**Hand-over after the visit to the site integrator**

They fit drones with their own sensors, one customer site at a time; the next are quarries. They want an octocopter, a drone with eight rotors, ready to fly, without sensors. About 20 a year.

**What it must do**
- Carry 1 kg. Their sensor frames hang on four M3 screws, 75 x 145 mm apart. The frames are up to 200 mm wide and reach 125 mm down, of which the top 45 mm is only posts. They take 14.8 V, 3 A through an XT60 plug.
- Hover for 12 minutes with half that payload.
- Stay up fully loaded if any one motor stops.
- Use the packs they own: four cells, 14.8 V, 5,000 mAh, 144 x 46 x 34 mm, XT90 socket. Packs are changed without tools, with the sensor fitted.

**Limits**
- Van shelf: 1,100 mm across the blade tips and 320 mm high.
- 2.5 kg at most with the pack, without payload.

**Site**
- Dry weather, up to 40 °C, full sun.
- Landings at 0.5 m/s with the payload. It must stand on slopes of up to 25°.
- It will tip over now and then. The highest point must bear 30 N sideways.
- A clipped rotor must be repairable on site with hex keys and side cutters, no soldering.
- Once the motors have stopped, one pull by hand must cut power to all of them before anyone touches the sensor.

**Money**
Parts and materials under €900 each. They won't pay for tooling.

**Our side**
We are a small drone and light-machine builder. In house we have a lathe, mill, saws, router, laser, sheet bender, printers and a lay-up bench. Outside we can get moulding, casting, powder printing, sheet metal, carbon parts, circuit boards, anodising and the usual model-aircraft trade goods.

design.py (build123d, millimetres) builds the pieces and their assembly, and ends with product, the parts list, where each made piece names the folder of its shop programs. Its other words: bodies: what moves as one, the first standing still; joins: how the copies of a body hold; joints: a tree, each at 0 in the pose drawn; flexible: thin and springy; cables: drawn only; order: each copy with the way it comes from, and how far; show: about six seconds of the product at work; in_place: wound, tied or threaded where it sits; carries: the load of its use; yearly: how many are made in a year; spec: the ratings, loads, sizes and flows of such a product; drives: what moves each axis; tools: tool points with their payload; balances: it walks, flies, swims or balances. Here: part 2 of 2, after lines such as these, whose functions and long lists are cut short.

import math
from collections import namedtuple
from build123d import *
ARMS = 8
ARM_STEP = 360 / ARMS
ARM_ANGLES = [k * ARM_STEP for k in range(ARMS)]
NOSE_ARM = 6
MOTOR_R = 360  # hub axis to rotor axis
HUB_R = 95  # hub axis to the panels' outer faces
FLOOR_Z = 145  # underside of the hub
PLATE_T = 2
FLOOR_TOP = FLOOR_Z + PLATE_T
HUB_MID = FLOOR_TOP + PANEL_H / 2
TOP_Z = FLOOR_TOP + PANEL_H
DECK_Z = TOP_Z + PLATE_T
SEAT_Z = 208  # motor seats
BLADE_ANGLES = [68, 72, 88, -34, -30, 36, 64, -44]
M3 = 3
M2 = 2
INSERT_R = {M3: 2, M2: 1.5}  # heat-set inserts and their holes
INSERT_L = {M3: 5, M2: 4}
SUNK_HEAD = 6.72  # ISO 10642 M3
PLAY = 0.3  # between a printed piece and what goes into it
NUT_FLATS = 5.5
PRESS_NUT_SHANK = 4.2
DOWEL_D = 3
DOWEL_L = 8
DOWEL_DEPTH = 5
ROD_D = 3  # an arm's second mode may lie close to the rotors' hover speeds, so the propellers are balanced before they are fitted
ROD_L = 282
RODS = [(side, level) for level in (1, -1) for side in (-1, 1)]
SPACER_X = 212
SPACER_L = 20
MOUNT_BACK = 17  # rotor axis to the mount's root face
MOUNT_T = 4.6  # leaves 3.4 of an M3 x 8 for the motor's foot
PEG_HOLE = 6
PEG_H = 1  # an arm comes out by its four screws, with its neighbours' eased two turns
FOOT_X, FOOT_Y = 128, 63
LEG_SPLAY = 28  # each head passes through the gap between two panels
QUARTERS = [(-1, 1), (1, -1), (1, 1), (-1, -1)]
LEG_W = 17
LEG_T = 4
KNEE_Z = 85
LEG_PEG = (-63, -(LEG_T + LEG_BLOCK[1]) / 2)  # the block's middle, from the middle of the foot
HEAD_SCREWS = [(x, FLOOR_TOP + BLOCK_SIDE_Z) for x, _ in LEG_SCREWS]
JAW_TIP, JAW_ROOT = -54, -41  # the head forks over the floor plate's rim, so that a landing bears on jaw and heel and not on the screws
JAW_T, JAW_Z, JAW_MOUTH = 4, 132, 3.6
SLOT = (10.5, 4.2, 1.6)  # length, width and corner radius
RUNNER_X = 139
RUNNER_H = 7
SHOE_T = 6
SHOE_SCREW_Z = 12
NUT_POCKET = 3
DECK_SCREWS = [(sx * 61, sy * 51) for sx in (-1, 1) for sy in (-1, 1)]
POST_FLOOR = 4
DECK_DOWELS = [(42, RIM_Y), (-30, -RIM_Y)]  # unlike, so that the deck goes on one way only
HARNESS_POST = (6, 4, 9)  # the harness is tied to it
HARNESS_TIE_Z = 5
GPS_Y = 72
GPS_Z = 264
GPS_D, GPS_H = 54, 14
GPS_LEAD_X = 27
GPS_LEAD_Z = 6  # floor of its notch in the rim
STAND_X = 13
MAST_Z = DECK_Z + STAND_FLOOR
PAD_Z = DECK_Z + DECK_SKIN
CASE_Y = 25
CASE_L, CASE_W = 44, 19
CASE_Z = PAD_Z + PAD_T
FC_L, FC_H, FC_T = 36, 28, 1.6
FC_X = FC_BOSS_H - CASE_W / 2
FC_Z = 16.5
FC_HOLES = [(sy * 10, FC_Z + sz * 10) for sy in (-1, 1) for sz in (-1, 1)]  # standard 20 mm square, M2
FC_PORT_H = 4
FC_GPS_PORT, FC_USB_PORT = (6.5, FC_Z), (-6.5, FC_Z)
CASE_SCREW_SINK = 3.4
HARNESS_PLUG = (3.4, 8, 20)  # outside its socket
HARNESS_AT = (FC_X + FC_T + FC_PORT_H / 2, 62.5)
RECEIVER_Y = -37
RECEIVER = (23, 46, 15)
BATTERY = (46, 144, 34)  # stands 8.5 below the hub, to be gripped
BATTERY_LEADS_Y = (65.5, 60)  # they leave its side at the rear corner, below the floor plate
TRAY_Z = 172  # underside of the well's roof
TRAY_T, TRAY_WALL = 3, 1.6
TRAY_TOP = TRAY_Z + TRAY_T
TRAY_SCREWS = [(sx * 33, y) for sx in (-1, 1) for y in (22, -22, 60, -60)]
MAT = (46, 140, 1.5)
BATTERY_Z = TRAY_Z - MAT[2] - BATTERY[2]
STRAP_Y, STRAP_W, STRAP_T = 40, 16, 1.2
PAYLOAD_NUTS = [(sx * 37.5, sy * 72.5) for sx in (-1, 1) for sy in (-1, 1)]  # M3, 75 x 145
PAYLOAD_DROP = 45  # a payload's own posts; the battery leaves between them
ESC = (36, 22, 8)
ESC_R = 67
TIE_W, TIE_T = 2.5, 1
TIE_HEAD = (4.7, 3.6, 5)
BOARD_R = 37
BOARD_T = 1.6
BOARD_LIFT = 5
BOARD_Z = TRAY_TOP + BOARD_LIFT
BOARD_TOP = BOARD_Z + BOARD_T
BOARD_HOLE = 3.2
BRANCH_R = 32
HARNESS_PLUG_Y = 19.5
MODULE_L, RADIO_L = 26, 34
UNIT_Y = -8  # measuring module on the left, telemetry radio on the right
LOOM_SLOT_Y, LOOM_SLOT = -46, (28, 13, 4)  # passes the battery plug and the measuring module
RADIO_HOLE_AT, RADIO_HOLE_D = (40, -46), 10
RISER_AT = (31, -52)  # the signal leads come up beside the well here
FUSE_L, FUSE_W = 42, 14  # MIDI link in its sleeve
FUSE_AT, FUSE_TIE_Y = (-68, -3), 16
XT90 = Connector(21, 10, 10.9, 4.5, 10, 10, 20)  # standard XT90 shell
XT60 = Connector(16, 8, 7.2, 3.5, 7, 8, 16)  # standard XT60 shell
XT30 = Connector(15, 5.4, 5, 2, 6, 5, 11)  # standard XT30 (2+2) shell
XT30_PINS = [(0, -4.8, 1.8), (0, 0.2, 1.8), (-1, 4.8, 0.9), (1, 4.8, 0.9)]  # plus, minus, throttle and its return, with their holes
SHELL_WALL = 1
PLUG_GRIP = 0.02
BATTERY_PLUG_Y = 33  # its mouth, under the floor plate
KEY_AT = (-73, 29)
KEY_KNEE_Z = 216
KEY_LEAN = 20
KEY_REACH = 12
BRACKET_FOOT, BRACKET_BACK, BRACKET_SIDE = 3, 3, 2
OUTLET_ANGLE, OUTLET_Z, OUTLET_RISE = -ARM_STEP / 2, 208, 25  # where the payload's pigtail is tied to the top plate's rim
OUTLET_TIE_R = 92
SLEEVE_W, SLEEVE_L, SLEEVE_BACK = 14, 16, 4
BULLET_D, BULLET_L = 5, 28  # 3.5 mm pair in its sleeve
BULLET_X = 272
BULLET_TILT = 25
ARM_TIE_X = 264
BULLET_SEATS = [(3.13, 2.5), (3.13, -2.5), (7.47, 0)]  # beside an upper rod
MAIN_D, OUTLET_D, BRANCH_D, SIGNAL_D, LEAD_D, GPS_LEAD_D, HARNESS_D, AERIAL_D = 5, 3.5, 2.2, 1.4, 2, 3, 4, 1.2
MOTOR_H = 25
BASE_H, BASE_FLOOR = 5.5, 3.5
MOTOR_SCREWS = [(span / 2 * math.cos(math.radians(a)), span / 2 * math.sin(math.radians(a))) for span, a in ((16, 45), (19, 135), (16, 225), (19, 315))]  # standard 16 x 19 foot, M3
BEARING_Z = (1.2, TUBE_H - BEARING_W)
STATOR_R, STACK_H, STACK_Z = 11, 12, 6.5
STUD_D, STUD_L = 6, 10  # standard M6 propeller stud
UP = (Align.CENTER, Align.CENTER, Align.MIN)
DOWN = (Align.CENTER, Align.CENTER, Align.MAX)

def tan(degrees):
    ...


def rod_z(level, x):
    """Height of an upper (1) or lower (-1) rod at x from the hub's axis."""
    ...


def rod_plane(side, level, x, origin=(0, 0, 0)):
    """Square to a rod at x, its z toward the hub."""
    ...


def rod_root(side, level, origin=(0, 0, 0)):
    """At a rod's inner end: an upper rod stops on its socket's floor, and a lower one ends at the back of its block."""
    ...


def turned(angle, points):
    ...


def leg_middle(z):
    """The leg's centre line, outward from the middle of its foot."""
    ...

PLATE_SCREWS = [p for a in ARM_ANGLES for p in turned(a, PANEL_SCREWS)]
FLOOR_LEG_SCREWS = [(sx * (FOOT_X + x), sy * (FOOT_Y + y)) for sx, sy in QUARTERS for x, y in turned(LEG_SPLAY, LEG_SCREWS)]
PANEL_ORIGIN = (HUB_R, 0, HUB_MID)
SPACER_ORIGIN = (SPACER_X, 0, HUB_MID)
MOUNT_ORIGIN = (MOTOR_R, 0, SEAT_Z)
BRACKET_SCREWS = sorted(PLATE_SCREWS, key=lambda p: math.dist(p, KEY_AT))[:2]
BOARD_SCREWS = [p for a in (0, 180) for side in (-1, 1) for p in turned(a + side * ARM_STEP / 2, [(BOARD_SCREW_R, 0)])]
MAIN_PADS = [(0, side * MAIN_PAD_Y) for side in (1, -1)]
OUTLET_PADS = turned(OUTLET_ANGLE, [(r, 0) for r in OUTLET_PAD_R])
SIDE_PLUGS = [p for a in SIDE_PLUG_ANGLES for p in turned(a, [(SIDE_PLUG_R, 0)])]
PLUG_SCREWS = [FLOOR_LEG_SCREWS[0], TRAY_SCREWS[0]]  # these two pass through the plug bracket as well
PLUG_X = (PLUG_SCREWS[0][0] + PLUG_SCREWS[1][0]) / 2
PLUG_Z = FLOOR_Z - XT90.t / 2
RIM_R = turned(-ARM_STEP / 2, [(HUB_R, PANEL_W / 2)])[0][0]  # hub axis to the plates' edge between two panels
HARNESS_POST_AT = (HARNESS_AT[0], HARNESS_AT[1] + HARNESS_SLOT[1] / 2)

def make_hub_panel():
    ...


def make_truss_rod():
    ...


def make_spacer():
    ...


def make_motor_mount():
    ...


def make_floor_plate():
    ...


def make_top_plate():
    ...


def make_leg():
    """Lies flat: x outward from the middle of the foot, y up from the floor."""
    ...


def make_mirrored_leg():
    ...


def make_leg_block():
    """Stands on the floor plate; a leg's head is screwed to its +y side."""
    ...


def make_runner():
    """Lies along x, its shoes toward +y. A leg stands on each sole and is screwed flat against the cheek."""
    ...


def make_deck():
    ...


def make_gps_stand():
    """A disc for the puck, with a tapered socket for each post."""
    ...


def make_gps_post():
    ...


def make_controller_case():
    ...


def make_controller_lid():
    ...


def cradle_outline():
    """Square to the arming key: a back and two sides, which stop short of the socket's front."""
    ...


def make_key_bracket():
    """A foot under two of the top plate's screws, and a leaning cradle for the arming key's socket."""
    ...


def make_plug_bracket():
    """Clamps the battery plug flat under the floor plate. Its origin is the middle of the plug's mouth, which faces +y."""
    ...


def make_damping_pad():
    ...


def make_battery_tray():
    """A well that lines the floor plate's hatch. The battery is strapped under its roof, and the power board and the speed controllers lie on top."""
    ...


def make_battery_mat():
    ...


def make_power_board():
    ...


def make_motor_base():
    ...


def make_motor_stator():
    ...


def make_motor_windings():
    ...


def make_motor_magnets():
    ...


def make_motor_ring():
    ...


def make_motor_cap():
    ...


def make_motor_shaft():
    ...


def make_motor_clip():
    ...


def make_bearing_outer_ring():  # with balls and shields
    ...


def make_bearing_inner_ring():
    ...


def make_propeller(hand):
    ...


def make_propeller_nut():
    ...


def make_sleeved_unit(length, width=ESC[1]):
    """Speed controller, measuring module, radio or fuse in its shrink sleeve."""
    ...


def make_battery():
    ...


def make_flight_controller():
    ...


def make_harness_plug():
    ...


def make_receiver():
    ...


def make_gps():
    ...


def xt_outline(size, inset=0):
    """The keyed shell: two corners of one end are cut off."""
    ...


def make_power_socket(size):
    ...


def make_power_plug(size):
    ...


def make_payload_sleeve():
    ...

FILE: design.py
def make_controller_socket():
    with BuildPart() as socket:
        extrude(xt_outline(XT30), amount=XT30.socket_l)
        extrude(xt_outline(XT30, SHELL_WALL / 2), amount=XT30.socket_l + XT30.nose)
        for x, y, hole in XT30_PINS:
            with Locations((x, y)):
                Cylinder(hole / 2 - 0.1, BOARD_T + 1, align=DOWN)
    return socket.part


def make_controller_plug():
    with BuildPart() as plug:
        extrude(xt_outline(XT30), amount=XT30.plug_l)
        extrude(xt_outline(XT30, SHELL_WALL / 2 + PLUG_GRIP), amount=XT30.nose, mode=Mode.SUBTRACT)
    return plug.part


def make_phase_connector():
    with BuildPart() as bullet:
        Cylinder(BULLET_D / 2, BULLET_L)
        chamfer(bullet.edges().filter_by(GeomType.CIRCLE), (BULLET_D - BRANCH_D) / 2 - 0.2)
    return bullet.part


# Ties, straps and screws


def make_unit_tie(width=ESC[1], plate=PLATE_T):
    """Round a sleeved unit and, through two holes, round the plate under it."""
    with BuildPart() as tie:
        with BuildSketch(Plane.YZ):
            with Locations((0, (ESC[2] - plate) / 2)):
                RectangleRounded(width + 2 * TIE_T, ESC[2] + plate + 2 * TIE_T, TIE_T)
                Rectangle(width, ESC[2] + plate, mode=Mode.SUBTRACT)
        extrude(amount=TIE_W / 2, both=True)
        with Locations((0, (width + TIE_HEAD[1]) / 2, ESC[2] / 2)):
            Box(*TIE_HEAD)
    return tie.part


def tie_round(bundle, head):
    """A cable tie drawn tight round a sketch, its head standing out toward -y from a point on it."""
    with BuildPart() as tie:
        extrude(offset(bundle, TIE_T, mode=Mode.PRIVATE), amount=TIE_W / 2, both=True)
        with Locations(head):
            Box(TIE_HEAD[2], TIE_HEAD[1], TIE_HEAD[0], align=(Align.CENTER, Align.MAX, Align.CENTER))
        extrude(bundle, amount=TIE_W, both=True, mode=Mode.SUBTRACT)
    return tie.part


def make_arm_tie():
    """Round an upper rod and three phase connectors."""
    with BuildSketch() as bundle:
        Circle(ROD_D / 2)
        with Locations(*BULLET_SEATS):
            Circle(BULLET_D / 2)
        make_hull()
    return tie_round(bundle.sketch, (BULLET_SEATS[0][0], -BULLET_D))


def make_plug_tie():
    """Round the payload pigtail's sleeve and the top plate's rim."""
    slant = math.cos(math.radians(OUTLET_RISE))
    with BuildSketch() as bundle:
        SlotOverall(SLEEVE_W, XT60.t, rotation=90)
        with Locations((XT60.t / 2, (TOP_Z + PLATE_T / 2 - OUTLET_Z) / slant)):
            Rectangle(RIM_R - OUTLET_TIE_R - PEG_HOLE / 3, PLATE_T / slant + TIE_W * tan(OUTLET_RISE), align=(Align.MIN, Align.CENTER))
        make_hull()
    return tie_round(bundle.sketch, (0, -SLEEVE_W / 2))


def make_key_tie():
    """Round the arming key's socket and its bracket."""
    with BuildSketch() as bundle:
        add(xt_outline(XT90))
        add(cradle_outline())
        make_hull()
    return tie_round(bundle.sketch, (0, -(XT90.w + PLAY) / 2 - BRACKET_SIDE))


def make_harness_tie():
    """Round the harness and its post on the deck."""
    with BuildSketch() as bundle:
        Rectangle(*HARNESS_POST[:2], align=(Align.CENTER, Align.MAX))
        with Locations((0, HARNESS_D / 2)):
            Circle(HARNESS_D / 2)
        make_hull()
    return tie_round(bundle.sketch, (0, -HARNESS_POST[1]))


def make_battery_strap():
    height = TRAY_TOP - BATTERY_Z
    with BuildPart() as strap:
        with BuildSketch(Plane.XZ):
            with Locations((0, height / 2)):
                RectangleRounded(BATTERY[0] + 2 * STRAP_T, height + 2 * STRAP_T, STRAP_T)
                Rectangle(BATTERY[0], height, mode=Mode.SUBTRACT)
        extrude(amount=STRAP_W / 2, both=True)
    return strap.part


def make_button_screw(length):
    with BuildPart() as screw:  # ISO 7380 M3
        with BuildSketch(Plane.XZ):
            with BuildLine():
                Polyline((1.3, 1.65), (0, 1.65), (0, -length), (1.15, -length), (M3 / 2, 0.35 - length), (M3 / 2, 0), (2.85, 0), (2.85, 0.25))
                RadiusArc((2.85, 0.25), (1.3, 1.65), -3)
            make_face()
        revolve()
        with BuildSketch(Plane.XY.offset(1.65)):
            RegularPolygon(1, 6, major_radius=False)
        extrude(amount=-1.1, mode=Mode.SUBTRACT)
    return screw.part


def make_flanged_screw(length):
    with BuildPart() as screw:  # ISO 7380-2 M3
        add(make_button_screw(length))
        Cylinder(6.9 / 2, 0.6, align=UP)
    return screw.part


def make_cap_screw(length):
    d, head, key = M2, 3.8, 1.5
    with BuildPart() as screw:  # ISO 4762 M2
        Cylinder(head / 2, d, align=UP)
        Cylinder(d / 2, length, align=DOWN)
        chamfer(screw.edges().group_by(Axis.Z)[0] + screw.edges().group_by(Axis.Z)[-1], d / 10)
        with BuildSketch(Plane.XY.offset(d)):
            RegularPolygon(key / 2, 6, major_radius=False)
        extrude(amount=-d / 2, mode=Mode.SUBTRACT)
    return screw.part


def make_sunk_screw(length):
    with BuildPart() as screw:  # ISO 10642 M3
        Cone(M3 / 2, SUNK_HEAD / 2, (SUNK_HEAD - M3) / 2, align=DOWN)
        Cylinder(M3 / 2, length, align=DOWN)
        with BuildSketch():
            RegularPolygon(1, 6, major_radius=False)
        extrude(amount=-1.1, mode=Mode.SUBTRACT)
    return screw.part


def make_lock_nut():
    with BuildPart() as nut:  # ISO 10511 M3
        with BuildSketch():
            RegularPolygon(NUT_FLATS / 2, 6, major_radius=False)
        extrude(amount=2.4)
        Cylinder(2.6, 4, align=UP)
        chamfer(nut.edges().group_by(Axis.Z)[-1], 0.4)
        Hole(M3 / 2)
    return nut.part


def make_insert(d):
    with BuildPart() as insert:
        Cylinder(INSERT_R[d], INSERT_L[d], align=DOWN)
        Hole(d / 2)
    return insert.part


def make_press_nut():
    with BuildPart() as nut:
        Cylinder(2.8, 1.5, align=DOWN)
        Cylinder(PRESS_NUT_SHANK / 2, 1.5, align=UP)
        Hole(M3 / 2)
    return nut.part


def make_board_spacer():
    with BuildPart() as sleeve:
        Cylinder(3, BOARD_LIFT, align=UP)
        Hole(BOARD_HOLE / 2)
    return sleeve.part


def make_dowel():
    with BuildPart() as pin:
        Cylinder(DOWEL_D / 2, DOWEL_L, align=UP)
        chamfer(pin.edges().filter_by(GeomType.CIRCLE), 0.3)
    return pin.part


# Places
FLIP = Rot(180, 0, 0)
AT_ARMS = [Rot(0, 0, a) for a in ARM_ANGLES]
AT_MOTORS = [arm * Pos(MOUNT_ORIGIN) for arm in AT_ARMS]
AT_PROPELLERS = [motor * Pos(0, 0, MOTOR_H) * Rot(0, 0, blade - a) for motor, blade, a in zip(AT_MOTORS, BLADE_ANGLES, ARM_ANGLES)]
AT_ESCS = [arm * Pos(ESC_R, 0, TRAY_TOP) for arm in AT_ARMS]
AT_BRANCHES = [arm * Pos(BRANCH_R, 0, BOARD_TOP) for arm in AT_ARMS]
AT_FEET = [Pos(sx * FOOT_X, sy * FOOT_Y) * Rot(0, 0, 90 - 90 * sx + sx * sy * LEG_SPLAY) for sx, sy in QUARTERS]
HANDS = [sx * sy for sx, sy in QUARTERS]  # along each foot's y, the side of its leg that faces away from the middle
AT_UNITS = [Pos(side * PLUG_X, UNIT_Y, FLOOR_Z) * Rot(0, 0, -90 * side) * FLIP for side in (1, -1)]
AT_BUNDLE = rod_plane(-1, 1, BULLET_X).reverse().location * Rot(0, 0, BULLET_TILT)
AT_CASE = Pos(0, CASE_Y, CASE_Z)
AT_BATTERY_PLUG = Plane((PLUG_X, BATTERY_PLUG_Y, PLUG_Z), x_dir=(0, 0, 1), z_dir=(0, -1, 0)).location
AT_OUTLET = Rot(0, 0, OUTLET_ANGLE) * Plane((RIM_R + XT60.t / 2, 0, OUTLET_Z), x_dir=(-1, 0, 0), z_dir=(0, 1, tan(OUTLET_RISE))).location
AT_KEY = Pos(*KEY_AT, KEY_KNEE_Z) * Rot(0, -KEY_LEAN, 0) * Pos(0, 0, KEY_REACH)


def on_legs(places):
    """On each leg, at (outward, off its middle plane, up), with z facing away from the craft's middle."""
    return [foot * Pos(x, hand * y, z) * Rot(-90 * hand, 0, 0) for foot, hand in zip(AT_FEET, HANDS) for x, y, z in places]


if __name__ == "__main__":
    panel, rod, spacer, mount = make_hub_panel(), make_truss_rod(), make_spacer(), make_motor_mount()
    leg, mirrored_leg, leg_block, runner, post = make_leg(), make_mirrored_leg(), make_leg_block(), make_runner(), make_gps_post()
    base, stator, windings, magnets, ring, cap = make_motor_base(), make_motor_stator(), make_motor_windings(), make_motor_magnets(), make_motor_ring(), make_motor_cap()
    shaft, clip, outer_ring, inner_ring = make_motor_shaft(), make_motor_clip(), make_bearing_outer_ring(), make_bearing_inner_ring()
    clockwise, anticlockwise, propeller_nut = make_propeller(-1), make_propeller(1), make_propeller_nut()
    esc, bullet, unit_tie, arm_tie, strap, pad = make_sleeved_unit(ESC[0]), make_phase_connector(), make_unit_tie(), make_arm_tie(), make_battery_strap(), make_damping_pad()
    socket, plug, branch_socket, branch_plug = make_power_socket(XT90), make_power_plug(XT90), make_controller_socket(), make_controller_plug()
    short_screw, long_screw, deck_screw, case_screw = make_button_screw(6), make_button_screw(12), make_flanged_screw(8), make_cap_screw(12)
    sunk_screw, bracket_screw, plug_screw, motor_screw = make_sunk_screw(8), make_button_screw(10), make_button_screw(20), make_flanged_screw(8)
    insert, small_insert, lock_nut, press_nut = make_insert(M3), make_insert(M2), make_lock_nut(), make_press_nut()
    board_spacer, dowel = make_board_spacer(), make_dowel()
    assembly = Compound(children=[
        Pos(0, 0, FLOOR_Z) * make_floor_plate(),  # Floor plate-1
        Pos(0, 0, TOP_Z) * make_top_plate(),  # Top plate-1
        *[arm * Pos(PANEL_ORIGIN) * panel for arm in AT_ARMS],  # Hub panel
        *[arm * rod_root(*which).location * rod for arm in AT_ARMS for which in RODS],  # Truss rod
        *[arm * Pos(SPACER_ORIGIN) * spacer for k, arm in enumerate(AT_ARMS) if k != NOSE_ARM],  # Spacer
        AT_ARMS[NOSE_ARM] * Pos(SPACER_ORIGIN) * spacer,  # Nose spacer-1
        *[place * mount for place in AT_MOTORS],  # Motor mount
        *[Pos(x, y, FLOOR_TOP) * FLIP * insert for x, y in PLATE_SCREWS],  # Insert
        *[Pos(x, y, TOP_Z) * insert for x, y in PLATE_SCREWS],  # Insert
        *[Pos(x, y, FLOOR_TOP) * FLIP * insert for x, y in FLOOR_LEG_SCREWS],  # Insert
        *[place * insert for place in on_legs([(x, -LEG_T / 2, z) for x, z in HEAD_SCREWS])],  # Insert
        *[Pos(x, y, FLOOR_TOP) * FLIP * insert for x, y in TRAY_SCREWS],  # Insert
        *[Pos(x, y, TRAY_TOP) * insert for x, y in BOARD_SCREWS],  # Insert
        *[Pos(x, y, FLOOR_Z) * FLIP * short_screw for x, y in PLATE_SCREWS],  # Frame screw
        *[Pos(x, y, FLOOR_Z) * FLIP * short_screw for x, y in FLOOR_LEG_SCREWS if (x, y) not in PLUG_SCREWS],  # Frame screw
        *[Pos(x, y, FLOOR_Z) * FLIP * short_screw for x, y in TRAY_SCREWS if (x, y) not in PLUG_SCREWS],  # Frame screw
        *[Pos(x, y, DECK_Z) * short_screw for x, y in PLATE_SCREWS if (x, y) not in BRACKET_SCREWS],  # Frame screw
        *[place * sunk_screw for place in on_legs([(x, LEG_T / 2, z) for x, z in HEAD_SCREWS])],  # Sunk screw
        *[Pos(x, y, DECK_Z + BRACKET_FOOT) * bracket_screw for x, y in BRACKET_SCREWS],  # Bracket screw
        *[foot * Pos(0, LEG_T / 2, 0) * Rot(90, 0, 0) * leg for foot in AT_FEET[:2]],  # Leg
        *[foot * Pos(0, -LEG_T / 2, 0) * Rot(90, 180, 0) * mirrored_leg for foot in AT_FEET[2:]],  # Mirrored leg
        *[foot * Pos(LEG_PEG[0], hand * LEG_PEG[1], FLOOR_TOP) * Rot(0, 0, 90 - 90 * hand) * leg_block for foot, hand in zip(AT_FEET, HANDS)],  # Leg block
        *[Rot(0, 0, a) * Pos(RUNNER_X, 0, 0) * Rot(0, 0, 90) * runner for a in (0, 180)],  # Runner
        *[place * long_screw for place in on_legs([(0, LEG_T / 2, SHOE_SCREW_Z)])],  # Through screw
        *[place * FLIP * lock_nut for place in on_legs([(0, NUT_POCKET - SHOE_T - LEG_T / 2, SHOE_SCREW_Z)])],  # Lock nut
        *[place * base for place in AT_MOTORS],  # Motor base
        *[place * stator for place in AT_MOTORS],  # Motor stator
        *[place * windings for place in AT_MOTORS],  # Motor windings
        *[place * Pos(0, 0, z) * outer_ring for place in AT_MOTORS for z in BEARING_Z],  # Motor bearing outer ring
        *[place * Pos(0, 0, z) * inner_ring for place in AT_MOTORS for z in BEARING_Z],  # Motor bearing inner ring
        *[place * shaft for place in AT_MOTORS],  # Motor shaft
        *[place * clip for place in AT_MOTORS],  # Motor clip
        *[place * magnets for place in AT_MOTORS],  # Motor magnets
        *[place * ring for place in AT_MOTORS],  # Motor ring
        *[place * cap for place in AT_MOTORS],  # Motor cap
        *[place * Pos(x, y, -MOUNT_T) * FLIP * motor_screw for place in AT_MOTORS for x, y in MOTOR_SCREWS],  # Motor screw
        *[place * clockwise for place in AT_PROPELLERS[0::2]],  # Propeller CW
        *[place * propeller_nut for place in AT_PROPELLERS[0::2]],  # Propeller nut CW
        *[place * anticlockwise for place in AT_PROPELLERS[1::2]],  # Propeller CCW
        *[place * propeller_nut for place in AT_PROPELLERS[1::2]],  # Propeller nut CCW
        *[arm * AT_BUNDLE * Pos(seat) * bullet for arm in AT_ARMS for seat in BULLET_SEATS],  # Phase connector
        *[arm * AT_BUNDLE * Pos(0, 0, ARM_TIE_X - BULLET_X) * arm_tie for arm in AT_ARMS],  # Arm tie
        *[place * esc for place in AT_ESCS],  # Speed controller
        *[place * unit_tie for place in AT_ESCS + AT_UNITS],  # Unit tie
        Pos(0, 0, BOARD_Z) * make_power_board(),  # Power board-1
        *[place * branch_socket for place in AT_BRANCHES],  # Controller socket
        *[place * Pos(0, 0, XT30.socket_l) * branch_plug for place in AT_BRANCHES],  # Controller plug
        *[Pos(x, y, TRAY_TOP) * board_spacer for x, y in BOARD_SCREWS],  # Board spacer
        *[Pos(x, y, BOARD_TOP) * long_screw for x, y in BOARD_SCREWS],  # Through screw
        Pos(0, 0, TRAY_Z) * make_battery_tray(),  # Battery tray-1
        Pos(0, 0, TRAY_Z - MAT[2]) * make_battery_mat(),  # Battery mat-1
        Pos(0, 0, BATTERY_Z) * make_battery(),  # Battery-1
        *[Pos(0, side * STRAP_Y, BATTERY_Z) * strap for side in (-1, 1)],  # Battery strap
        AT_UNITS[0] * make_sleeved_unit(MODULE_L),  # Measuring module-1
        AT_UNITS[1] * make_sleeved_unit(RADIO_L),  # Telemetry radio-1
        Pos(*FUSE_AT, TRAY_Z) * Rot(0, 0, -90) * FLIP * make_sleeved_unit(FUSE_L, FUSE_W),  # Fuse-1
        Pos(FUSE_AT[0], FUSE_TIE_Y, TRAY_Z) * Rot(0, 0, -90) * FLIP * make_unit_tie(FUSE_W, TRAY_T),  # Fuse tie-1
        AT_BATTERY_PLUG * socket,  # Power socket-1
        AT_BATTERY_PLUG * plug,  # Power plug-1
        Pos(PLUG_X, BATTERY_PLUG_Y, PLUG_Z) * make_plug_bracket(),  # Plug bracket-1
        *[Pos(x, y, FLOOR_Z - XT90.t - BRACKET_FOOT) * FLIP * plug_screw for x, y in PLUG_SCREWS],  # Plug screw
        AT_KEY * socket,  # Power socket-2
        AT_KEY * plug,  # Arming key-1
        Pos(*KEY_AT, DECK_Z) * make_key_bracket(),  # Key bracket-1
        AT_KEY * Pos(0, 0, -XT90.socket_l / 2) * make_key_tie(),  # Key tie-1
        AT_OUTLET * Pos(0, 0, SLEEVE_L - SLEEVE_BACK + XT60.socket_l) * make_power_socket(XT60),  # Payload socket-1
        AT_OUTLET * make_payload_sleeve(),  # Payload sleeve-1
        AT_OUTLET * make_plug_tie(),  # Plug tie-1
        *[Pos(x, y, TOP_Z) * press_nut for x, y in DECK_SCREWS],  # Press nut
        *[Pos(x, y, FLOOR_TOP) * FLIP * press_nut for x, y in PAYLOAD_NUTS],  # Press nut
        Pos(0, 0, DECK_Z) * make_deck(),  # Deck-1
        *[Pos(x, y, DECK_Z + DOWEL_DEPTH - DOWEL_L) * dowel for x, y in DECK_DOWELS],  # Dowel
        *[Pos(x, y, DECK_Z + POST_FLOOR) * deck_screw for x, y in DECK_SCREWS],  # Deck screw
        *[Pos(0, y, PAD_Z) * pad for y in (CASE_Y, RECEIVER_Y)],  # Damping pad
        AT_CASE * make_controller_case(),  # Controller case-1
        AT_CASE * make_flight_controller(),  # Flight controller-1
        AT_CASE * make_controller_lid(),  # Controller lid-1
        *[AT_CASE * Pos(FC_X, y, z) * Rot(0, 90, 0) * small_insert for y, z in FC_HOLES],  # Case insert
        *[AT_CASE * Pos(CASE_W / 2 - CASE_SCREW_SINK, y, z) * Rot(0, 90, 0) * case_screw for y, z in FC_HOLES],  # Case screw
        AT_CASE * Pos(HARNESS_AT[0], FC_L / 2, FC_Z) * make_harness_plug(),  # Harness plug-1
        Pos(*HARNESS_POST_AT, DECK_Z + HARNESS_TIE_Z) * Rot(0, 0, 180) * make_harness_tie(),  # Harness tie-1
        Pos(0, RECEIVER_Y, CASE_Z) * make_receiver(),  # Receiver-1
        Pos(0, GPS_Y, GPS_Z) * make_gps_stand(),  # GPS stand-1
        *[Pos(side * STAND_X, GPS_Y, MAST_Z) * post for side in (-1, 1)],  # GPS post
        Pos(0, GPS_Y, GPS_Z) * make_gps(),  # GPS-1
    ])


def copies(name, count, first=1):
    return [f"{name}-{first + k}" for k in range(count)]


def thread(male, d, pitch, start, end):
    return {"male": male, "d": d, "pitch": pitch, "from": list(start), "to": list(end)}


def cable(d, colour, corners, place=Location(), radius=None):
    """A wire along straight runs, bent round each corner at three diameters or more."""
    radius = radius or 3.15 * d
    spots = [(place * Pos(Vector(c))).position for c in corners]
    runs = [(b - a).normalized() for a, b in zip(spots, spots[1:])]
    way = [(spots[0], runs[0])]
    for corner, u, v in zip(spots[1:], runs, runs[1:]):
        half = math.radians(u.get_angle(v)) / 2
        back = radius * math.tan(half)
        way += [(corner - u * back, u), (corner + (v - u).normalized() * radius * (1 / math.cos(half) - 1), (u + v).normalized()), (corner + v * back, v)]
    way.append((spots[-1], runs[-1]))
    return {"d": d, "finish": f"{colour} plastic", "through": [["frame", [round(c, 2) for c in p], [round(c, 3) for c in u]] for p, u in way]}


def arm_cables(arm):
    """Supply and throttle leads of one speed controller, its three phases, and the motor's own leads."""
    inner, outer, level = ESC_R - ESC[0] / 2, ESC_R + ESC[0] / 2, TRAY_TOP + ESC[2] / 2
    window, exit_z, cup = rod_z(1, SPACER_X) - 4, SEAT_Z + 1 + BRANCH_D / 2, BOARD_TOP + XT30.socket_l + XT30.plug_l
    out = [cable(d, colour, [(BRANCH_R, y, cup), (BRANCH_R, y, cup + 8), (inner - 1, y, cup + 8), (inner - 9.5, y, level), (inner, y, level)], arm, radius=3 * BRANCH_D)
           for d, colour, (_, y, _) in zip((BRANCH_D, BRANCH_D, SIGNAL_D), ("red", "black", "white"), XT30_PINS)]
    for seat, colour, y, sag, lead, bow in zip(BULLET_SEATS, ("red", "#5c6080", "black"), (0, -4, 4), (2, -5, 7), (0, -1, 1), (4, -2, 3)):
        before, start, end, after = ((AT_BUNDLE * Pos(*seat, z)).position for z in (-BULLET_L / 2 - 5, -BULLET_L / 2, BULLET_L / 2, BULLET_L / 2 + 6))
        out.append(cable(BRANCH_D, colour, [(outer, y, level), (HUB_R + 8, y, level), (HUB_R + 40, 1.5 * y, HUB_MID + 6 + sag / 2), (SPACER_X - 40, 1.5 * y, window + sag),
                                            (SPACER_X - 6, y, window), (SPACER_X + SPACER_L + 4, y, window), before, start], arm, radius=8))
        out.append(cable(BRANCH_D, "black", [end, after, (MOTOR_R - 42, 5 * lead - 4, exit_z + bow), (MOTOR_R - MOUNT_BACK - 6, lead * BRANCH_D, exit_z), (MOTOR_R - STATOR_R + 2, lead * BRANCH_D, exit_z)], arm, radius=12))
    return out


def main_cables():
    """Battery, plug, measuring module, fuse, arming key and board in a row, on 10 AWG wire; the payload's pigtail on 14 AWG."""
    radius, low = 3.05 * MAIN_D, TRAY_Z - ESC[2] / 2
    high = KEY_KNEE_Z - (FUSE_AT[0] - KEY_AT[0]) / tan(KEY_LEAN)
    plus, minus = (PLUG_X + side * XT90.pitch / 2 for side in (-1, 1))
    into, onward, turn = UNIT_Y + MODULE_L / 2, UNIT_Y - MODULE_L / 2, LOOM_SLOT_Y - 4
    feed, back = ((AT_KEY * Pos(0, side * XT90.pitch / 2, -XT90.socket_l)).position for side in (1, -1))
    riser = (FUSE_AT[0] + XT90.pitch, turn + 32)
    runs = [
        *[(colour, [(-BATTERY[0] / 2, y, PLUG_Z), (x, y, PLUG_Z), (x, BATTERY_PLUG_Y + XT90.socket_l, PLUG_Z)]) for colour, x, y in zip((DARK_RED, "black"), (plus, minus), BATTERY_LEADS_Y)],
        *[(colour, [(x, BATTERY_PLUG_Y - XT90.plug_l, PLUG_Z), (x, into, PLUG_Z)]) for colour, x in ((DARK_RED, plus), ("black", minus))],
        ("black", [(minus, onward, PLUG_Z), (minus, turn, PLUG_Z), (riser[0], turn, low), (*riser, low), (*riser, high), (*MAIN_PADS[1], high), (*MAIN_PADS[1], BOARD_TOP)]),
        (DARK_RED, [(plus, onward, PLUG_Z), (plus, turn, PLUG_Z), (FUSE_AT[0], turn, low), (FUSE_AT[0], FUSE_AT[1] - FUSE_L / 2, low)]),
        (DARK_RED, [(FUSE_AT[0], FUSE_AT[1] + FUSE_L / 2, low), (FUSE_AT[0], feed.Y, low), (FUSE_AT[0], feed.Y, high), feed]),
        (DARK_RED, [back, (FUSE_AT[0], back.Y, high), (*MAIN_PADS[0], high), (*MAIN_PADS[0], BOARD_TOP)]),
    ]
    out = [cable(MAIN_D, colour, corners, radius=radius) for colour, corners in runs]
    for colour, side, pad in zip((DARK_RED, "black"), (-1, 1), OUTLET_PADS):
        cup, behind = ((AT_OUTLET * Pos(0, side * XT60.pitch / 2, -SLEEVE_BACK - z)).position for z in (0, 12))
        outside, inside = turned(-ARM_STEP, [(HUB_R + 16, 0), (ESC_R + 5, 0)])
        gap, z = turned(OUTLET_ANGLE, [(BOARD_R + 13, 0)])[0], HUB_MID + 10 + side * 2
        out.append(cable(OUTLET_D, colour, [cup, behind, (*outside, z), (*inside, z), (*gap, z + 7), (*pad, z + 7), (*pad, BOARD_TOP)]))
    return out


def signal_cables():
    level, port_x, high = FLOOR_Z - ESC[2] / 2, FC_X + FC_T + FC_PORT_H, BOARD_TOP + 13
    hx, hy = HARNESS_POST_AT[0], HARNESS_POST_AT[1] - HARNESS_D / 2
    receiver_z, harness_z = CASE_Z + FC_HOLES[0][1], BOARD_TOP + 18
    gps_y, gps_z, gps_low = CASE_Y + FC_GPS_PORT[0], CASE_Z + FC_GPS_PORT[1], DECK_Z + GPS_LEAD_Z + GPS_LEAD_D / 2
    aerial = [(AT_FEET[2] * Pos(x, (LEG_T + AERIAL_D) / 2, z)).position for x, z in ((JAW_TIP - 15, level), *((leg_middle(z) - (LEG_W + SLOT[0]) / 4, z) for z in (JAW_Z, KNEE_Z, KNEE_Z / 2)))]
    return [
        cable(HARNESS_D, "black", [(0, HARNESS_PLUG_Y, BOARD_TOP + 4), (0, HARNESS_PLUG_Y, harness_z), (28, 45, harness_z), (28, hy, harness_z), (hx, hy, harness_z), (hx, hy, CASE_Z + FC_Z),
                                   (hx, CASE_Y + FC_L / 2 + HARNESS_PLUG[1], CASE_Z + FC_Z)]),
        *[cable(LEAD_D, "grey", [(side * x, UNIT_Y - length / 2, level), (side * x, LOOM_SLOT_Y, level), (side * x, LOOM_SLOT_Y, FLOOR_TOP + 6), (side * RISER_AT[0], RISER_AT[1], TRAY_Z - 6),
                                 (side * RISER_AT[0], RISER_AT[1], high), (*plug, high), (*plug, BOARD_TOP + 4)])
          for side, x, length, plug in zip((-1, 1), (-PLUG_X - ESC[1] / 2 + LEAD_D * 0.75, RADIO_HOLE_AT[0]), (MODULE_L, RADIO_L), SIDE_PLUGS)],
        cable(AERIAL_D, "black", [(-PLUG_X, UNIT_Y + RADIO_L / 2, level), (-PLUG_X, UNIT_Y + RADIO_L, level), *aerial]),  # taped down the back of a rear leg
        cable(LEAD_D, "black", [(hx, RECEIVER_Y + RECEIVER[1] / 2, receiver_z), (hx, CASE_Y - FC_L / 2, receiver_z)]),
        cable(GPS_LEAD_D, "black", [(GPS_D / 2 - 3, GPS_Y, GPS_Z), (GPS_D / 2 + 5, GPS_Y, GPS_Z - 13), (GPS_LEAD_X, GPS_Y - 1, gps_low), (GPS_LEAD_X, gps_y, gps_low), (GPS_LEAD_X - 8, gps_y, gps_z), (port_x, gps_y, gps_z)]),
    ]


DARK_RED = "#7a1020"
PIGTAIL = "XT60 socket on 14 AWG leads, in shrink sleeve"
MOTOR = "brushless outrunner motor 2212, 920 KV, 14.8 V, 16 A peak, M6 stud, sold in left- and right-hand pairs"
MOTOR_FIXED = ["Motor base", "Motor stator", "Motor windings"]
MOTOR_TURNING = ["Motor shaft", "Motor clip", "Motor magnets", "Motor ring", "Motor cap"]
SPINS = [-1, 1] * (ARMS // 2)
ROTORS = [f"rotor {k + 1}" for k in range(ARMS)]
SPACERS = [*copies("Spacer", NOSE_ARM), "Nose spacer-1", f"Spacer-{ARMS - 1}"]
LEGS = copies("Leg", 2) + copies("Mirrored leg", 2)
PROPELLERS = [[f"Propeller {hand}-{k // 2 + 1}", f"Propeller nut {hand}-{k // 2 + 1}"] for k, hand in enumerate(["CW", "CCW"] * (ARMS // 2))]
PROP_THREAD = [thread(False, STUD_D, 1, (0, 0, 0), (0, 0, STUD_L + 1))]


def way(place, direction):
    return [round(c, 4) for c in (place * Pos(direction)).position - place.position]


def put(names, direction, travel):
    return {"put": names, "from": list(direction), "travel": travel}


def arm_steps(k):
    arm, n = AT_ARMS[k], k + 1
    upper, lower = (way(arm * rod_plane(1, level, HUB_R).location, (0, 0, 1)) for level in (1, -1))
    motor = [f"{name}-{n}" for name in MOTOR_FIXED + MOTOR_TURNING] + copies("Motor bearing outer ring", 2, 2 * k + 1) + copies("Motor bearing inner ring", 2, 2 * k + 1)
    return [
        {"group": f"panel {n}", "steps": [{"put": [f"Hub panel-{n}"]}, put(copies("Insert", 2, 2 * k + 1), (0, 0, -1), 10), put(copies("Insert", 2, 2 * k + 17), (0, 0, 1), 10)]},
        {"group": f"arm {n}", "steps": [
            {"put": [f"Motor mount-{n}"]},
            put(copies("Truss rod", 2, 4 * k + 1), upper, 35),
            put([SPACERS[k]], upper, 165),
            put([f"@panel {n}"], upper, 20),
            put(copies("Truss rod", 2, 4 * k + 3), lower, ROD_L + 5),
            put(motor, (0, 0, 1), 10),
            put(copies("Motor screw", 4, 4 * k + 1), (0, 0, -1), 25),
            *[put([name], way(arm, (0, 1, 0)), 12) for name in copies("Phase connector", 3, 3 * k + 1)],  # the motor's halves; the controller's are plugged in on the hub
            {"put": [f"Arm tie-{n}"], "in_place": "tied"}]},
    ]


def leg_steps(k):
    """The block goes on the floor plate; the leg's fork slides over the plate's rim and is screwed to the block."""
    outward = way(AT_FEET[k], (0, HANDS[k], 0))
    return [
        {"group": f"block {k + 1}", "steps": [{"put": [f"Leg block-{k + 1}"]}, put(copies("Insert", 2, 2 * k + 33), (0, 0, -1), 10), put(copies("Insert", 2, 2 * k + 41), outward, 10)]},
        put([f"@block {k + 1}"], (0, 0, 1), 10),
        put([LEGS[k]], way(AT_FEET[k], (1, 0, 0)), 50),
        put(copies("Sunk screw", 2, 2 * k + 1), outward, 12),
    ]


ABOVE, BELOW = (0, 0, 1), (0, 0, -1)
WHITE, BLACK, WINE, RED, YELLOW = "white plastic", "black plastic", "#4e1828 plastic", "#c0142e plastic", "#e09a1e plastic"
FLANGED_SCREW = {"bought": "flanged button head screw M3 x 8, class 10.9", "material": "steel", "finish": "blackened steel", "grams": 0.6, "threads": [thread(True, M3, 0.5, (0, 0, 0), (0, 0, -8))]}

product = {
    "name": "Octocopter with truss arms",
    "yearly": 20,
    "pieces": {
        "Floor plate": {"folder": "floor_plate", "material": "phenolic laminate", "finish": "#3a3a3e plastic"},
        "Top plate": {"folder": "top_plate", "material": "phenolic laminate", "finish": "#3a3a3e plastic"},
        "Hub panel": {"folder": "hub_panel", "material": "PETG", "finish": WHITE},
        "Truss rod": {"bought": "pultruded carbon rod 3 mm, cut to 282 mm, ends chamfered", "material": "carbon fibre", "finish": BLACK, "grams": 3.2},
        "Spacer": {"folder": "spacer", "material": "PETG", "finish": WHITE},
        "Nose spacer": {"folder": "spacer", "material": "PETG", "finish": "grey plastic"},
        "Motor mount": {"folder": "motor_mount", "material": "ASA", "finish": WHITE},  # keeps its shape under a hot motor
        "Leg": {"folder": "leg", "material": "phenolic laminate", "finish": BLACK},
        "Mirrored leg": {"folder": "mirrored_leg", "material": "phenolic laminate", "finish": BLACK},
        "Leg block": {"folder": "leg_block", "material": "PETG", "finish": BLACK},
        "Runner": {"folder": "runner", "material": "PETG", "finish": BLACK},
        "Deck": {"folder": "deck", "material": "PETG", "finish": WINE},
        "GPS stand": {"folder": "gps_stand", "material": "PETG", "finish": WINE},

        "GPS post": {"folder": "gps_post", "material": "aluminium 6061-T6", "finish": "#4e1828 anodised"},
        "Controller case": {"folder": "controller_case", "material": "PETG", "finish": RED},
        "Controller lid": {"folder": "controller_lid", "material": "PETG", "finish": RED},
        "Key bracket": {"folder": "key_bracket", "material": "PETG", "finish": BLACK},
        "Plug bracket": {"folder": "plug_bracket", "material": "PETG", "finish": BLACK},
        "Battery tray": {"folder": "battery_tray", "material": "PETG", "finish": BLACK},
        "Battery mat": {"folder": "battery_mat", "material": "foam", "finish": "black foam"},
        "Damping pad": {"folder": "damping_pad", "material": "foam", "finish": "black foam"},
        "Power board": {"folder": "power_board", "material": "FR4", "finish": BLACK},
        "Motor base": {"bought": MOTOR, "material": "aluminium 6061", "finish": "#8e1830 anodised", "grams": 6, "threads": [thread(False, M3, 0.5, (x, y, 0), (x, y, BASE_FLOOR)) for x, y in MOTOR_SCREWS]},
        "Motor stator": {"bought": MOTOR, "material": "silicon steel", "finish": "blackened steel", "grams": 14},
        "Motor windings": {"bought": MOTOR, "material": "copper", "finish": "copper", "grams": 9},
        "Motor bearing outer ring": {"bought": MOTOR, "material": "bearing steel", "finish": "steel", "grams": 0.6},
        "Motor bearing inner ring": {"bought": MOTOR, "material": "bearing steel", "finish": "steel", "grams": 0.25},
        "Motor shaft": {"bought": MOTOR, "material": "hardened steel", "finish": "steel", "grams": 1.6},
        "Motor clip": {"bought": MOTOR, "material": "spring steel", "finish": "blackened steel", "grams": 0.05},
        "Motor magnets": {"bought": MOTOR, "material": "neodymium", "finish": "nickel", "grams": 9},
        "Motor ring": {"bought": MOTOR, "material": "steel", "finish": "black paint", "grams": 9},
        "Motor cap": {"bought": MOTOR, "material": "aluminium 6061", "finish": "#8e1830 anodised", "grams": 4.6, "threads": [thread(True, STUD_D, 1, (0, 0, MOTOR_H), (0, 0, MOTOR_H + STUD_L))]},  # left-hand on clockwise rotors
        "Propeller CW": {"bought": "self-tightening propeller 10 x 4.5, clockwise, M6 left-hand", "material": "PA6-GF30", "finish": WHITE, "grams": 12},
        "Propeller nut CW": {"bought": "self-tightening propeller 10 x 4.5, clockwise, M6 left-hand", "material": "aluminium", "finish": "black anodised", "grams": 2, "threads": PROP_THREAD},  # the thread is left-hand
        "Propeller CCW": {"bought": "self-tightening propeller 10 x 4.5, anticlockwise, M6 right-hand", "material": "PA6-GF30", "finish": WHITE, "grams": 12},
        "Propeller nut CCW": {"bought": "self-tightening propeller 10 x 4.5, anticlockwise, M6 right-hand", "material": "aluminium", "finish": "aluminium", "grams": 2, "threads": PROP_THREAD},
        "Speed controller": {"bought": "brushless speed controller 30 A, 14.8 V, low-voltage cut-off disabled, sleeved together with a fast 25 A fuse in its plus lead", "material": "FR4", "finish": "#a01828 plastic", "grams": 10},
        "Phase connector": {"bought": "bullet connector pair 3.5 mm, 40 A, in shrink sleeve", "material": "brass", "finish": "#7a1424 plastic", "grams": 1.5},
        "Battery": {"bought": "lithium polymer battery 4S, 14.8 V, 5000 mAh, 35 C, 144 x 46 x 34, with balance socket", "material": "lithium polymer", "finish": "dark grey plastic", "grams": 480},
        "Measuring module": {"bought": "voltage and current measuring module 14.8 V, 150 A, sleeved", "material": "FR4", "finish": BLACK, "grams": 18},
        "Fuse": {"bought": "MIDI fuse 80 A, 32 V, in shrink sleeve", "material": "PA6", "finish": BLACK, "grams": 9},
        "Harness plug": {"bought": "latching keyed plug, 15 ways at 1.25 mm, 1 A", "material": "PA6", "finish": BLACK, "grams": 0.4},
        "Telemetry radio": {"bought": "telemetry radio 915 MHz, 5 V 0.5 W, with quarter-wave wire aerial on coaxial lead", "material": "FR4", "finish": BLACK, "grams": 12},
        "Flight controller": {"bought": "flight controller 36 x 28, 5 V 1 W, 12 outputs, with gyroscopes, accelerometers and barometer", "material": "FR4", "finish": "blue plastic", "grams": 7},
        "Receiver": {"bought": "radio receiver 2.4 GHz, 5 V 0.3 W, cased, with built-in aerial", "material": "ABS", "finish": BLACK, "grams": 15},
        "GPS": {"bought": "GPS receiver with compass, 54 mm puck, 5 V 0.3 W", "material": "ABS", "finish": "#34383e plastic", "grams": 32},
        "Power socket": {"bought": "XT90 socket, 90 A", "material": "PA6", "finish": YELLOW, "grams": 7},
        "Power plug": {"bought": "XT90 plug, 90 A", "material": "PA6", "finish": YELLOW, "grams": 7},
        "Arming key": {"bought": "XT90 bridging plug, 90 A", "material": "PA6", "finish": YELLOW, "grams": 9},
        "Payload socket": {"bought": PIGTAIL, "material": "PA6", "finish": YELLOW, "grams": 3.5},
        "Payload sleeve": {"bought": PIGTAIL, "material": "polyolefin", "finish": BLACK, "grams": 0.5},
        "Controller socket": {"bought": "XT30 (2+2) socket, upright, for a circuit board, 15 A, 30 A peak", "material": "PA6", "finish": BLACK, "grams": 1.5},
        "Controller plug": {"bought": "XT30 (2+2) plug, 15 A, 30 A peak", "material": "PA6", "finish": BLACK, "grams": 1.5},
        **{tie: {"bought": "cable tie 2.5 x 100, nylon, 80 N", "material": "pa66", "finish": BLACK, "grams": 0.25, "flexible": True} for tie in ("Arm tie", "Unit tie", "Fuse tie", "Plug tie", "Key tie", "Harness tie")},
        "Battery strap": {"bought": "hook-and-loop strap 16 x 250", "material": "fabric", "finish": "black fabric", "grams": 4, "flexible": True},
        # Every screw that meets no lock nut has a polyamide locking patch to DIN 267-28
        "Frame screw": {"bought": "ISO7380 M3x6", "finish": "zinc steel"},
        "Motor screw": FLANGED_SCREW,  # 0.25 N m, which is 15 MPa under the flange
        "Bracket screw": {"bought": "ISO7380 M3x10", "finish": "zinc steel"},
        "Plug screw": {"bought": "ISO7380 M3x20", "finish": "zinc steel"},
        "Sunk screw": {"bought": "ISO10642 M3x8"},
        "Through screw": {"bought": "ISO7380 M3x12", "finish": "blackened steel"},
        "Deck screw": FLANGED_SCREW,  # 0.25 N m; opened only for repairs
        "Case screw": {"bought": "ISO4762 M2x12", "finish": "blackened steel"},
        "Lock nut": {"bought": "ISO10511 M3", "finish": "blackened steel"},
        "Insert": {"bought": "INSERT M3x5"},
        "Case insert": {"bought": "INSERT M2x4"},
        "Dowel": {"bought": "ISO2338 3x8"},
        "Press nut": {"bought": "knurled broaching nut M3 for laminate", "material": "steel", "finish": "zinc steel", "grams": 0.3, "threads": [thread(False, M3, 0.5, (0, 0, 1.5), (0, 0, -1.5))]},
        "Board spacer": {"bought": "round spacer M3 x 5, bore 3.2, outside 6, nylon", "material": "PA6", "finish": WHITE, "grams": 0.1},
    },
    "bodies": {"frame": ["Floor plate-1"],
               **{rotor: [f"{name}-{k + 1}" for name in MOTOR_TURNING] + copies("Motor bearing inner ring", 2, 2 * k + 1) + PROPELLERS[k] for k, rotor in enumerate(ROTORS)}},
    "joins": [
        *[[rod, part, "glue"] for k in range(ARMS) for rod in copies("Truss rod", 4, 4 * k + 1) for part in (f"Hub panel-{k + 1}", SPACERS[k], f"Motor mount-{k + 1}")],
        *[[f"Insert-{k + 1}", f"Hub panel-{k // 2 % ARMS + 1}", "press"] for k in range(4 * ARMS)],  # knurled and melted in
        *[[f"Insert-{k + 33}", f"Leg block-{k // 2 % len(LEGS) + 1}", "press"] for k in range(4 * len(LEGS))],  # knurled and melted in
        *[[name, "Controller case-1", "press"] for name in copies("Case insert", 4)],  # knurled and melted in
        *[[name, "Battery tray-1", "press"] for name in copies("Insert", 12, 49)],  # knurled and melted in
        *[[name, "Top plate-1", "press"] for name in copies("Press nut", 4)],
        *[[name, "Floor plate-1", "press"] for name in copies("Press nut", 4, 5)],
        *[[name, "Power board-1", "solder"] for name in copies("Controller socket", ARMS)],
        *[[name, "Deck-1", "glue"] for name in copies("Dowel", 2)],
        *[[name, part, "glue"] for name in copies("GPS post", 2) for part in ("Deck-1", "GPS stand-1")],
        *[[name, "Deck-1", "glue"] for name in copies("Damping pad", 2)],  # self-adhesive
        ["Controller case-1", "Damping pad-1", "glue"], ["Receiver-1", "Damping pad-2", "glue"], ["GPS-1", "GPS stand-1", "glue"], ["Battery mat-1", "Battery tray-1", "glue"],  # adhesive film
        *[[f"Arm tie-{k + 1}", name, "tie"] for k in range(ARMS) for name in [f"Truss rod-{4 * k + 1}", *copies("Phase connector", 3, 3 * k + 1)]],
        *[[f"Unit tie-{k + 1}", name, "tie"] for k in range(ARMS) for name in (f"Speed controller-{k + 1}", "Battery tray-1")],
        *[[tie, name, "tie"] for tie, *tied in (("Unit tie-9", "Measuring module-1", "Floor plate-1"), ("Unit tie-10", "Telemetry radio-1", "Floor plate-1"), ("Fuse tie-1", "Fuse-1", "Battery tray-1"),
                                                ("Plug tie-1", "Payload sleeve-1", "Top plate-1"), ("Key tie-1", "Power socket-2", "Key bracket-1"), ("Harness tie-1", "Deck-1")) for name in tied],
        *[[strap, name, "tie"] for strap in copies("Battery strap", 2) for name in ("Battery-1", "Battery tray-1")],  # closed by hook and loop
        ["Power plug-1", "Power socket-1", "press"], ["Arming key-1", "Power socket-2", "press"],  # held by their sprung contacts and parted by hand
        *[[plug, socket, "press"] for plug, socket in zip(copies("Controller plug", ARMS), copies("Controller socket", ARMS))],  # held by their sprung contacts
        ["Harness plug-1", "Flight controller-1", "snap"],
    ],
    "joints": [{"name": rotor, "type": "hinge", "on": "frame", "moves": rotor, "at": list(place.position), "axis": [0, 0, 1]} for rotor, place in zip(ROTORS, AT_MOTORS)],
    # 920 rpm/V gives 0.0104 N m per ampere: 10 A for good, 16 A at the peak; 8100 rpm under load, with the throttle held at 90%
    "drives": [{"joint": rotor, "by": [f"Motor stator-{k + 1}", f"Motor magnets-{k + 1}"], "rated": 0.1, "peak": 0.166, "speed": 48600, "brake": False} for k, rotor in enumerate(ROTORS)],
    "tools": [{"on": "Floor plate-1", "at": [0, 0, FLOOR_Z - PAYLOAD_DROP], "payload_kg": 1}],  # it hangs on posts screwed into the floor plate's four press nuts
    "balances": True,
    # Rails
    #   14.8 V, 15 A in hover, 27 A with the payload, 128 A for 5 s: battery, XT90 pair, measuring module, 80 A fuse and XT90 arming key (both in the plus lead), power board; 10 AWG
    #   14.8 V, 10 A a branch and 16 A at the peak: power board, keyed XT30 (2+2) plug, fast 25 A fuse in the controller's sleeve, 30 A speed controller; 18 AWG
    #   14.8 V, 3 A: power board, 5 A fuse, XT60 socket for the payload; 14 AWG
    #   5 V, 2 A: the power board's regulator, for flight controller, receiver, GPS, telemetry radio, measuring module, buzzer and lamp
    # Motor n: speed controller n, three 18 AWG phases through panel and spacer, bullet connectors, the motor's own leads. No brake and no encoder: the controller senses the idle phase.
    # Throttle n: flight controller, 15-way harness with latched plugs, power board, the branch's plug, white lead to speed controller n
    # Sensors: gyroscopes, accelerometers and barometer on the flight controller; GPS and compass by the puck's lead; volts and amperes by the module's lead and the harness
    # Radio: receiver by its lead to the flight controller; telemetry by its lead and the harness, with its aerial below the hub
    # A controller's own fuse clears a short circuit in it, and the 80 A fuse one in the main leads. Neither the pack nor the speed controllers cut off at low voltage, which would drop the craft:
    #   the flight controller sounds the buzzer at 3.6 V a cell and lands at 3.5 V, both corrected for sag, and also lands when the radio is lost
    # Battery change, from below and without tools: pull the pack's socket off the fixed plug, open the two straps, lower the pack
    # Stop: the transmitter's switch stops the motors; then pulling the arming key cuts all eight drives, and parting the XT90 pair isolates the battery.
    #   That pair is made last and parted first, between the legs and 90 below the blades
    "cables": [*[c for arm in AT_ARMS for c in arm_cables(arm)], *main_cables(), *signal_cables()],
    "order": [
        {"put": ["Floor plate-1"]},
        put(copies("Press nut", 4, 5), ABOVE, 5),
        *[step for k in range(len(LEGS)) for step in leg_steps(k)],
        put(copies("Frame screw", 7, 17), BELOW, 10),
        put(copies("Runner", 2), BELOW, 15),
        *[step for k, (foot, hand) in enumerate(zip(AT_FEET, HANDS)) for step in (put([f"Lock nut-{k + 1}"], way(foot, (0, -hand, 0)), 10), put([f"Through screw-{k + 1}"], way(foot, (0, hand, 0)), 20))],
        # Board, plug, module, fuse, key socket and pigtail are soldered into one loom on the bench, the board on a preheater; nothing is soldered in the hub
        {"group": "board", "steps": [{"put": ["Power board-1"]}, put(copies("Controller socket", ARMS), ABOVE, 10)]},
        {"group": "tray", "steps": [
            {"put": ["Battery tray-1"]},
            put(copies("Insert", 8, 49), BELOW, 10),
            put(copies("Insert", 4, 57), ABOVE, 10),
            put(copies("Speed controller", ARMS), ABOVE, 15),
            {"put": copies("Unit tie", ARMS), "in_place": "tied"},
            put(["Battery mat-1"], BELOW, 35),
            {"put": copies("Battery strap", 2), "in_place": "threaded"},  # over the roof while it is in reach; their ends hang open until the battery is in
            put(copies("Board spacer", 4), ABOVE, 15),
            put(["@board"], ABOVE, 15),
            put(copies("Through screw", 4, 5), ABOVE, 20),
            put(copies("Controller plug", ARMS), ABOVE, 10),
            put(["Fuse-1"], BELOW, 30),
            {"put": ["Fuse tie-1"], "in_place": "tied"}]},
        put(["@tray"], ABOVE, 40),
        put(copies("Frame screw", 7, 24), BELOW, 10),
        put(["Measuring module-1", "Telemetry radio-1", "Power plug-1"], BELOW, 15),  # module and plug come down through the floor plate's slot on their leads
        {"put": copies("Unit tie", 2, 9), "in_place": "tied"},
        put(["Plug bracket-1"], BELOW, 15),
        put(copies("Plug screw", 2), BELOW, 25),
        *[step for k, arm in enumerate(AT_ARMS) for step in (*arm_steps(k), {"put": [f"@arm {k + 1}"], "path": [[0, 0, PEG_H + 1], way(arm, (20, 0, 0)), [0, 0, 80]]}, put(copies("Frame screw", 2, 2 * k + 1), BELOW, 10))],
        {"group": "top", "steps": [{"put": ["Top plate-1"]}, put(copies("Press nut", 4), BELOW, 5)]},
        put(["@top"], ABOVE, 15),
        put(copies("Frame screw", 14, 31), ABOVE, 10),
        put(["Key bracket-1"], ABOVE, 10),
        put(copies("Bracket screw", 2), ABOVE, 25),
        {"put": ["Power socket-2"], "path": [way(AT_KEY, (12, 0, 0)), [0, 0, 30]]},  # it comes up through the top plate on its leads
        put(["Payload socket-1", "Payload sleeve-1"], ABOVE, 30),  # it comes out through a panel on its leads
        {"put": ["Key tie-1", "Plug tie-1"], "in_place": "tied"},
        {"group": "controller", "steps": [
            {"put": ["Controller case-1"]},
            put(copies("Case insert", 4), (1, 0, 0), 20),
            put(["Flight controller-1"], (1, 0, 0), 15),
            put(["Controller lid-1"], (1, 0, 0), 12),
            put(copies("Case screw", 4), (1, 0, 0), 20)]},
        {"group": "deck", "steps": [
            {"put": ["Deck-1"]},
            put(copies("Dowel", 2), BELOW, 10),
            put(copies("Damping pad", 2), ABOVE, 12),
            put(["@controller"], ABOVE, 12),
            put(["Receiver-1"], ABOVE, 12),
            put(copies("GPS post", 2), ABOVE, 12),
            put(["GPS stand-1"], ABOVE, 20),
            put(["GPS-1"], ABOVE, 10)]},
        put(["@deck"], ABOVE, 15),
        put(copies("Deck screw", 4), ABOVE, 20),
        {"put": ["Harness plug-1"], "from": [0, 1, 0], "travel": 60},  # it comes up through the deck on its harness
        {"put": ["Harness tie-1"], "in_place": "tied"},
        *[put(pair, ABOVE, 20) for pair in PROPELLERS],
        put(["Arming key-1"], way(AT_KEY, (0, 0, 1)), 15),
        put(["Battery-1"], BELOW, 45),
        {"put": ["Power socket-1"], "path": [[0, 12, 0], [0, 0, -30]]},  # on the battery's leads
    ],
    "show": [
        {"move": {rotor: spin * 360 for rotor, spin in zip(ROTORS, SPINS)}, "seconds": 1.5},
        {"move": {rotor: spin * 1800 for rotor, spin in zip(ROTORS, SPINS)}, "seconds": 1.5, "steady": True},
        {"move": {rotor: spin * round(3240 + 360 * math.sin(math.radians(a))) for rotor, spin, a in zip(ROTORS, SPINS, ARM_ANGLES)}, "seconds": 1.5, "steady": True},
        {"move": {rotor: spin * 4680 + 360 for rotor, spin in zip(ROTORS, SPINS)}, "seconds": 1.5, "steady": True},
    ],
    "carries": [{"on": copies("Press nut", 4, 5), "newtons": 30}],  # the payload at 3 g
    "spec": {
        "size": [None, None, GPS_Z + GPS_H],
        "grams": 2180,
        "volts": 14.8,
        "watts": 300,  # in hover with half the payload
        "run_hours": 0.2,
        "loads": [
            {"on": "Motor mount-1", "newtons": 22, "way": [0, 0, 1], "at": list(MOUNT_ORIGIN)},  # over twice a rotor's full thrust
            {"on": "Mirrored leg-1", "newtons": 100, "way": [0, 0, 1], "at": [FOOT_X, FOOT_Y, RUNNER_H]},  # a leg's share when the loaded craft lands at 0.5 m/s
            {"on": "GPS-1", "newtons": 30, "way": [0, 1, 0], "at": [0, GPS_Y, GPS_Z + GPS_H / 2]},  # the brief's sideways load on the highest point, for when it tips over
        ],
    },
}
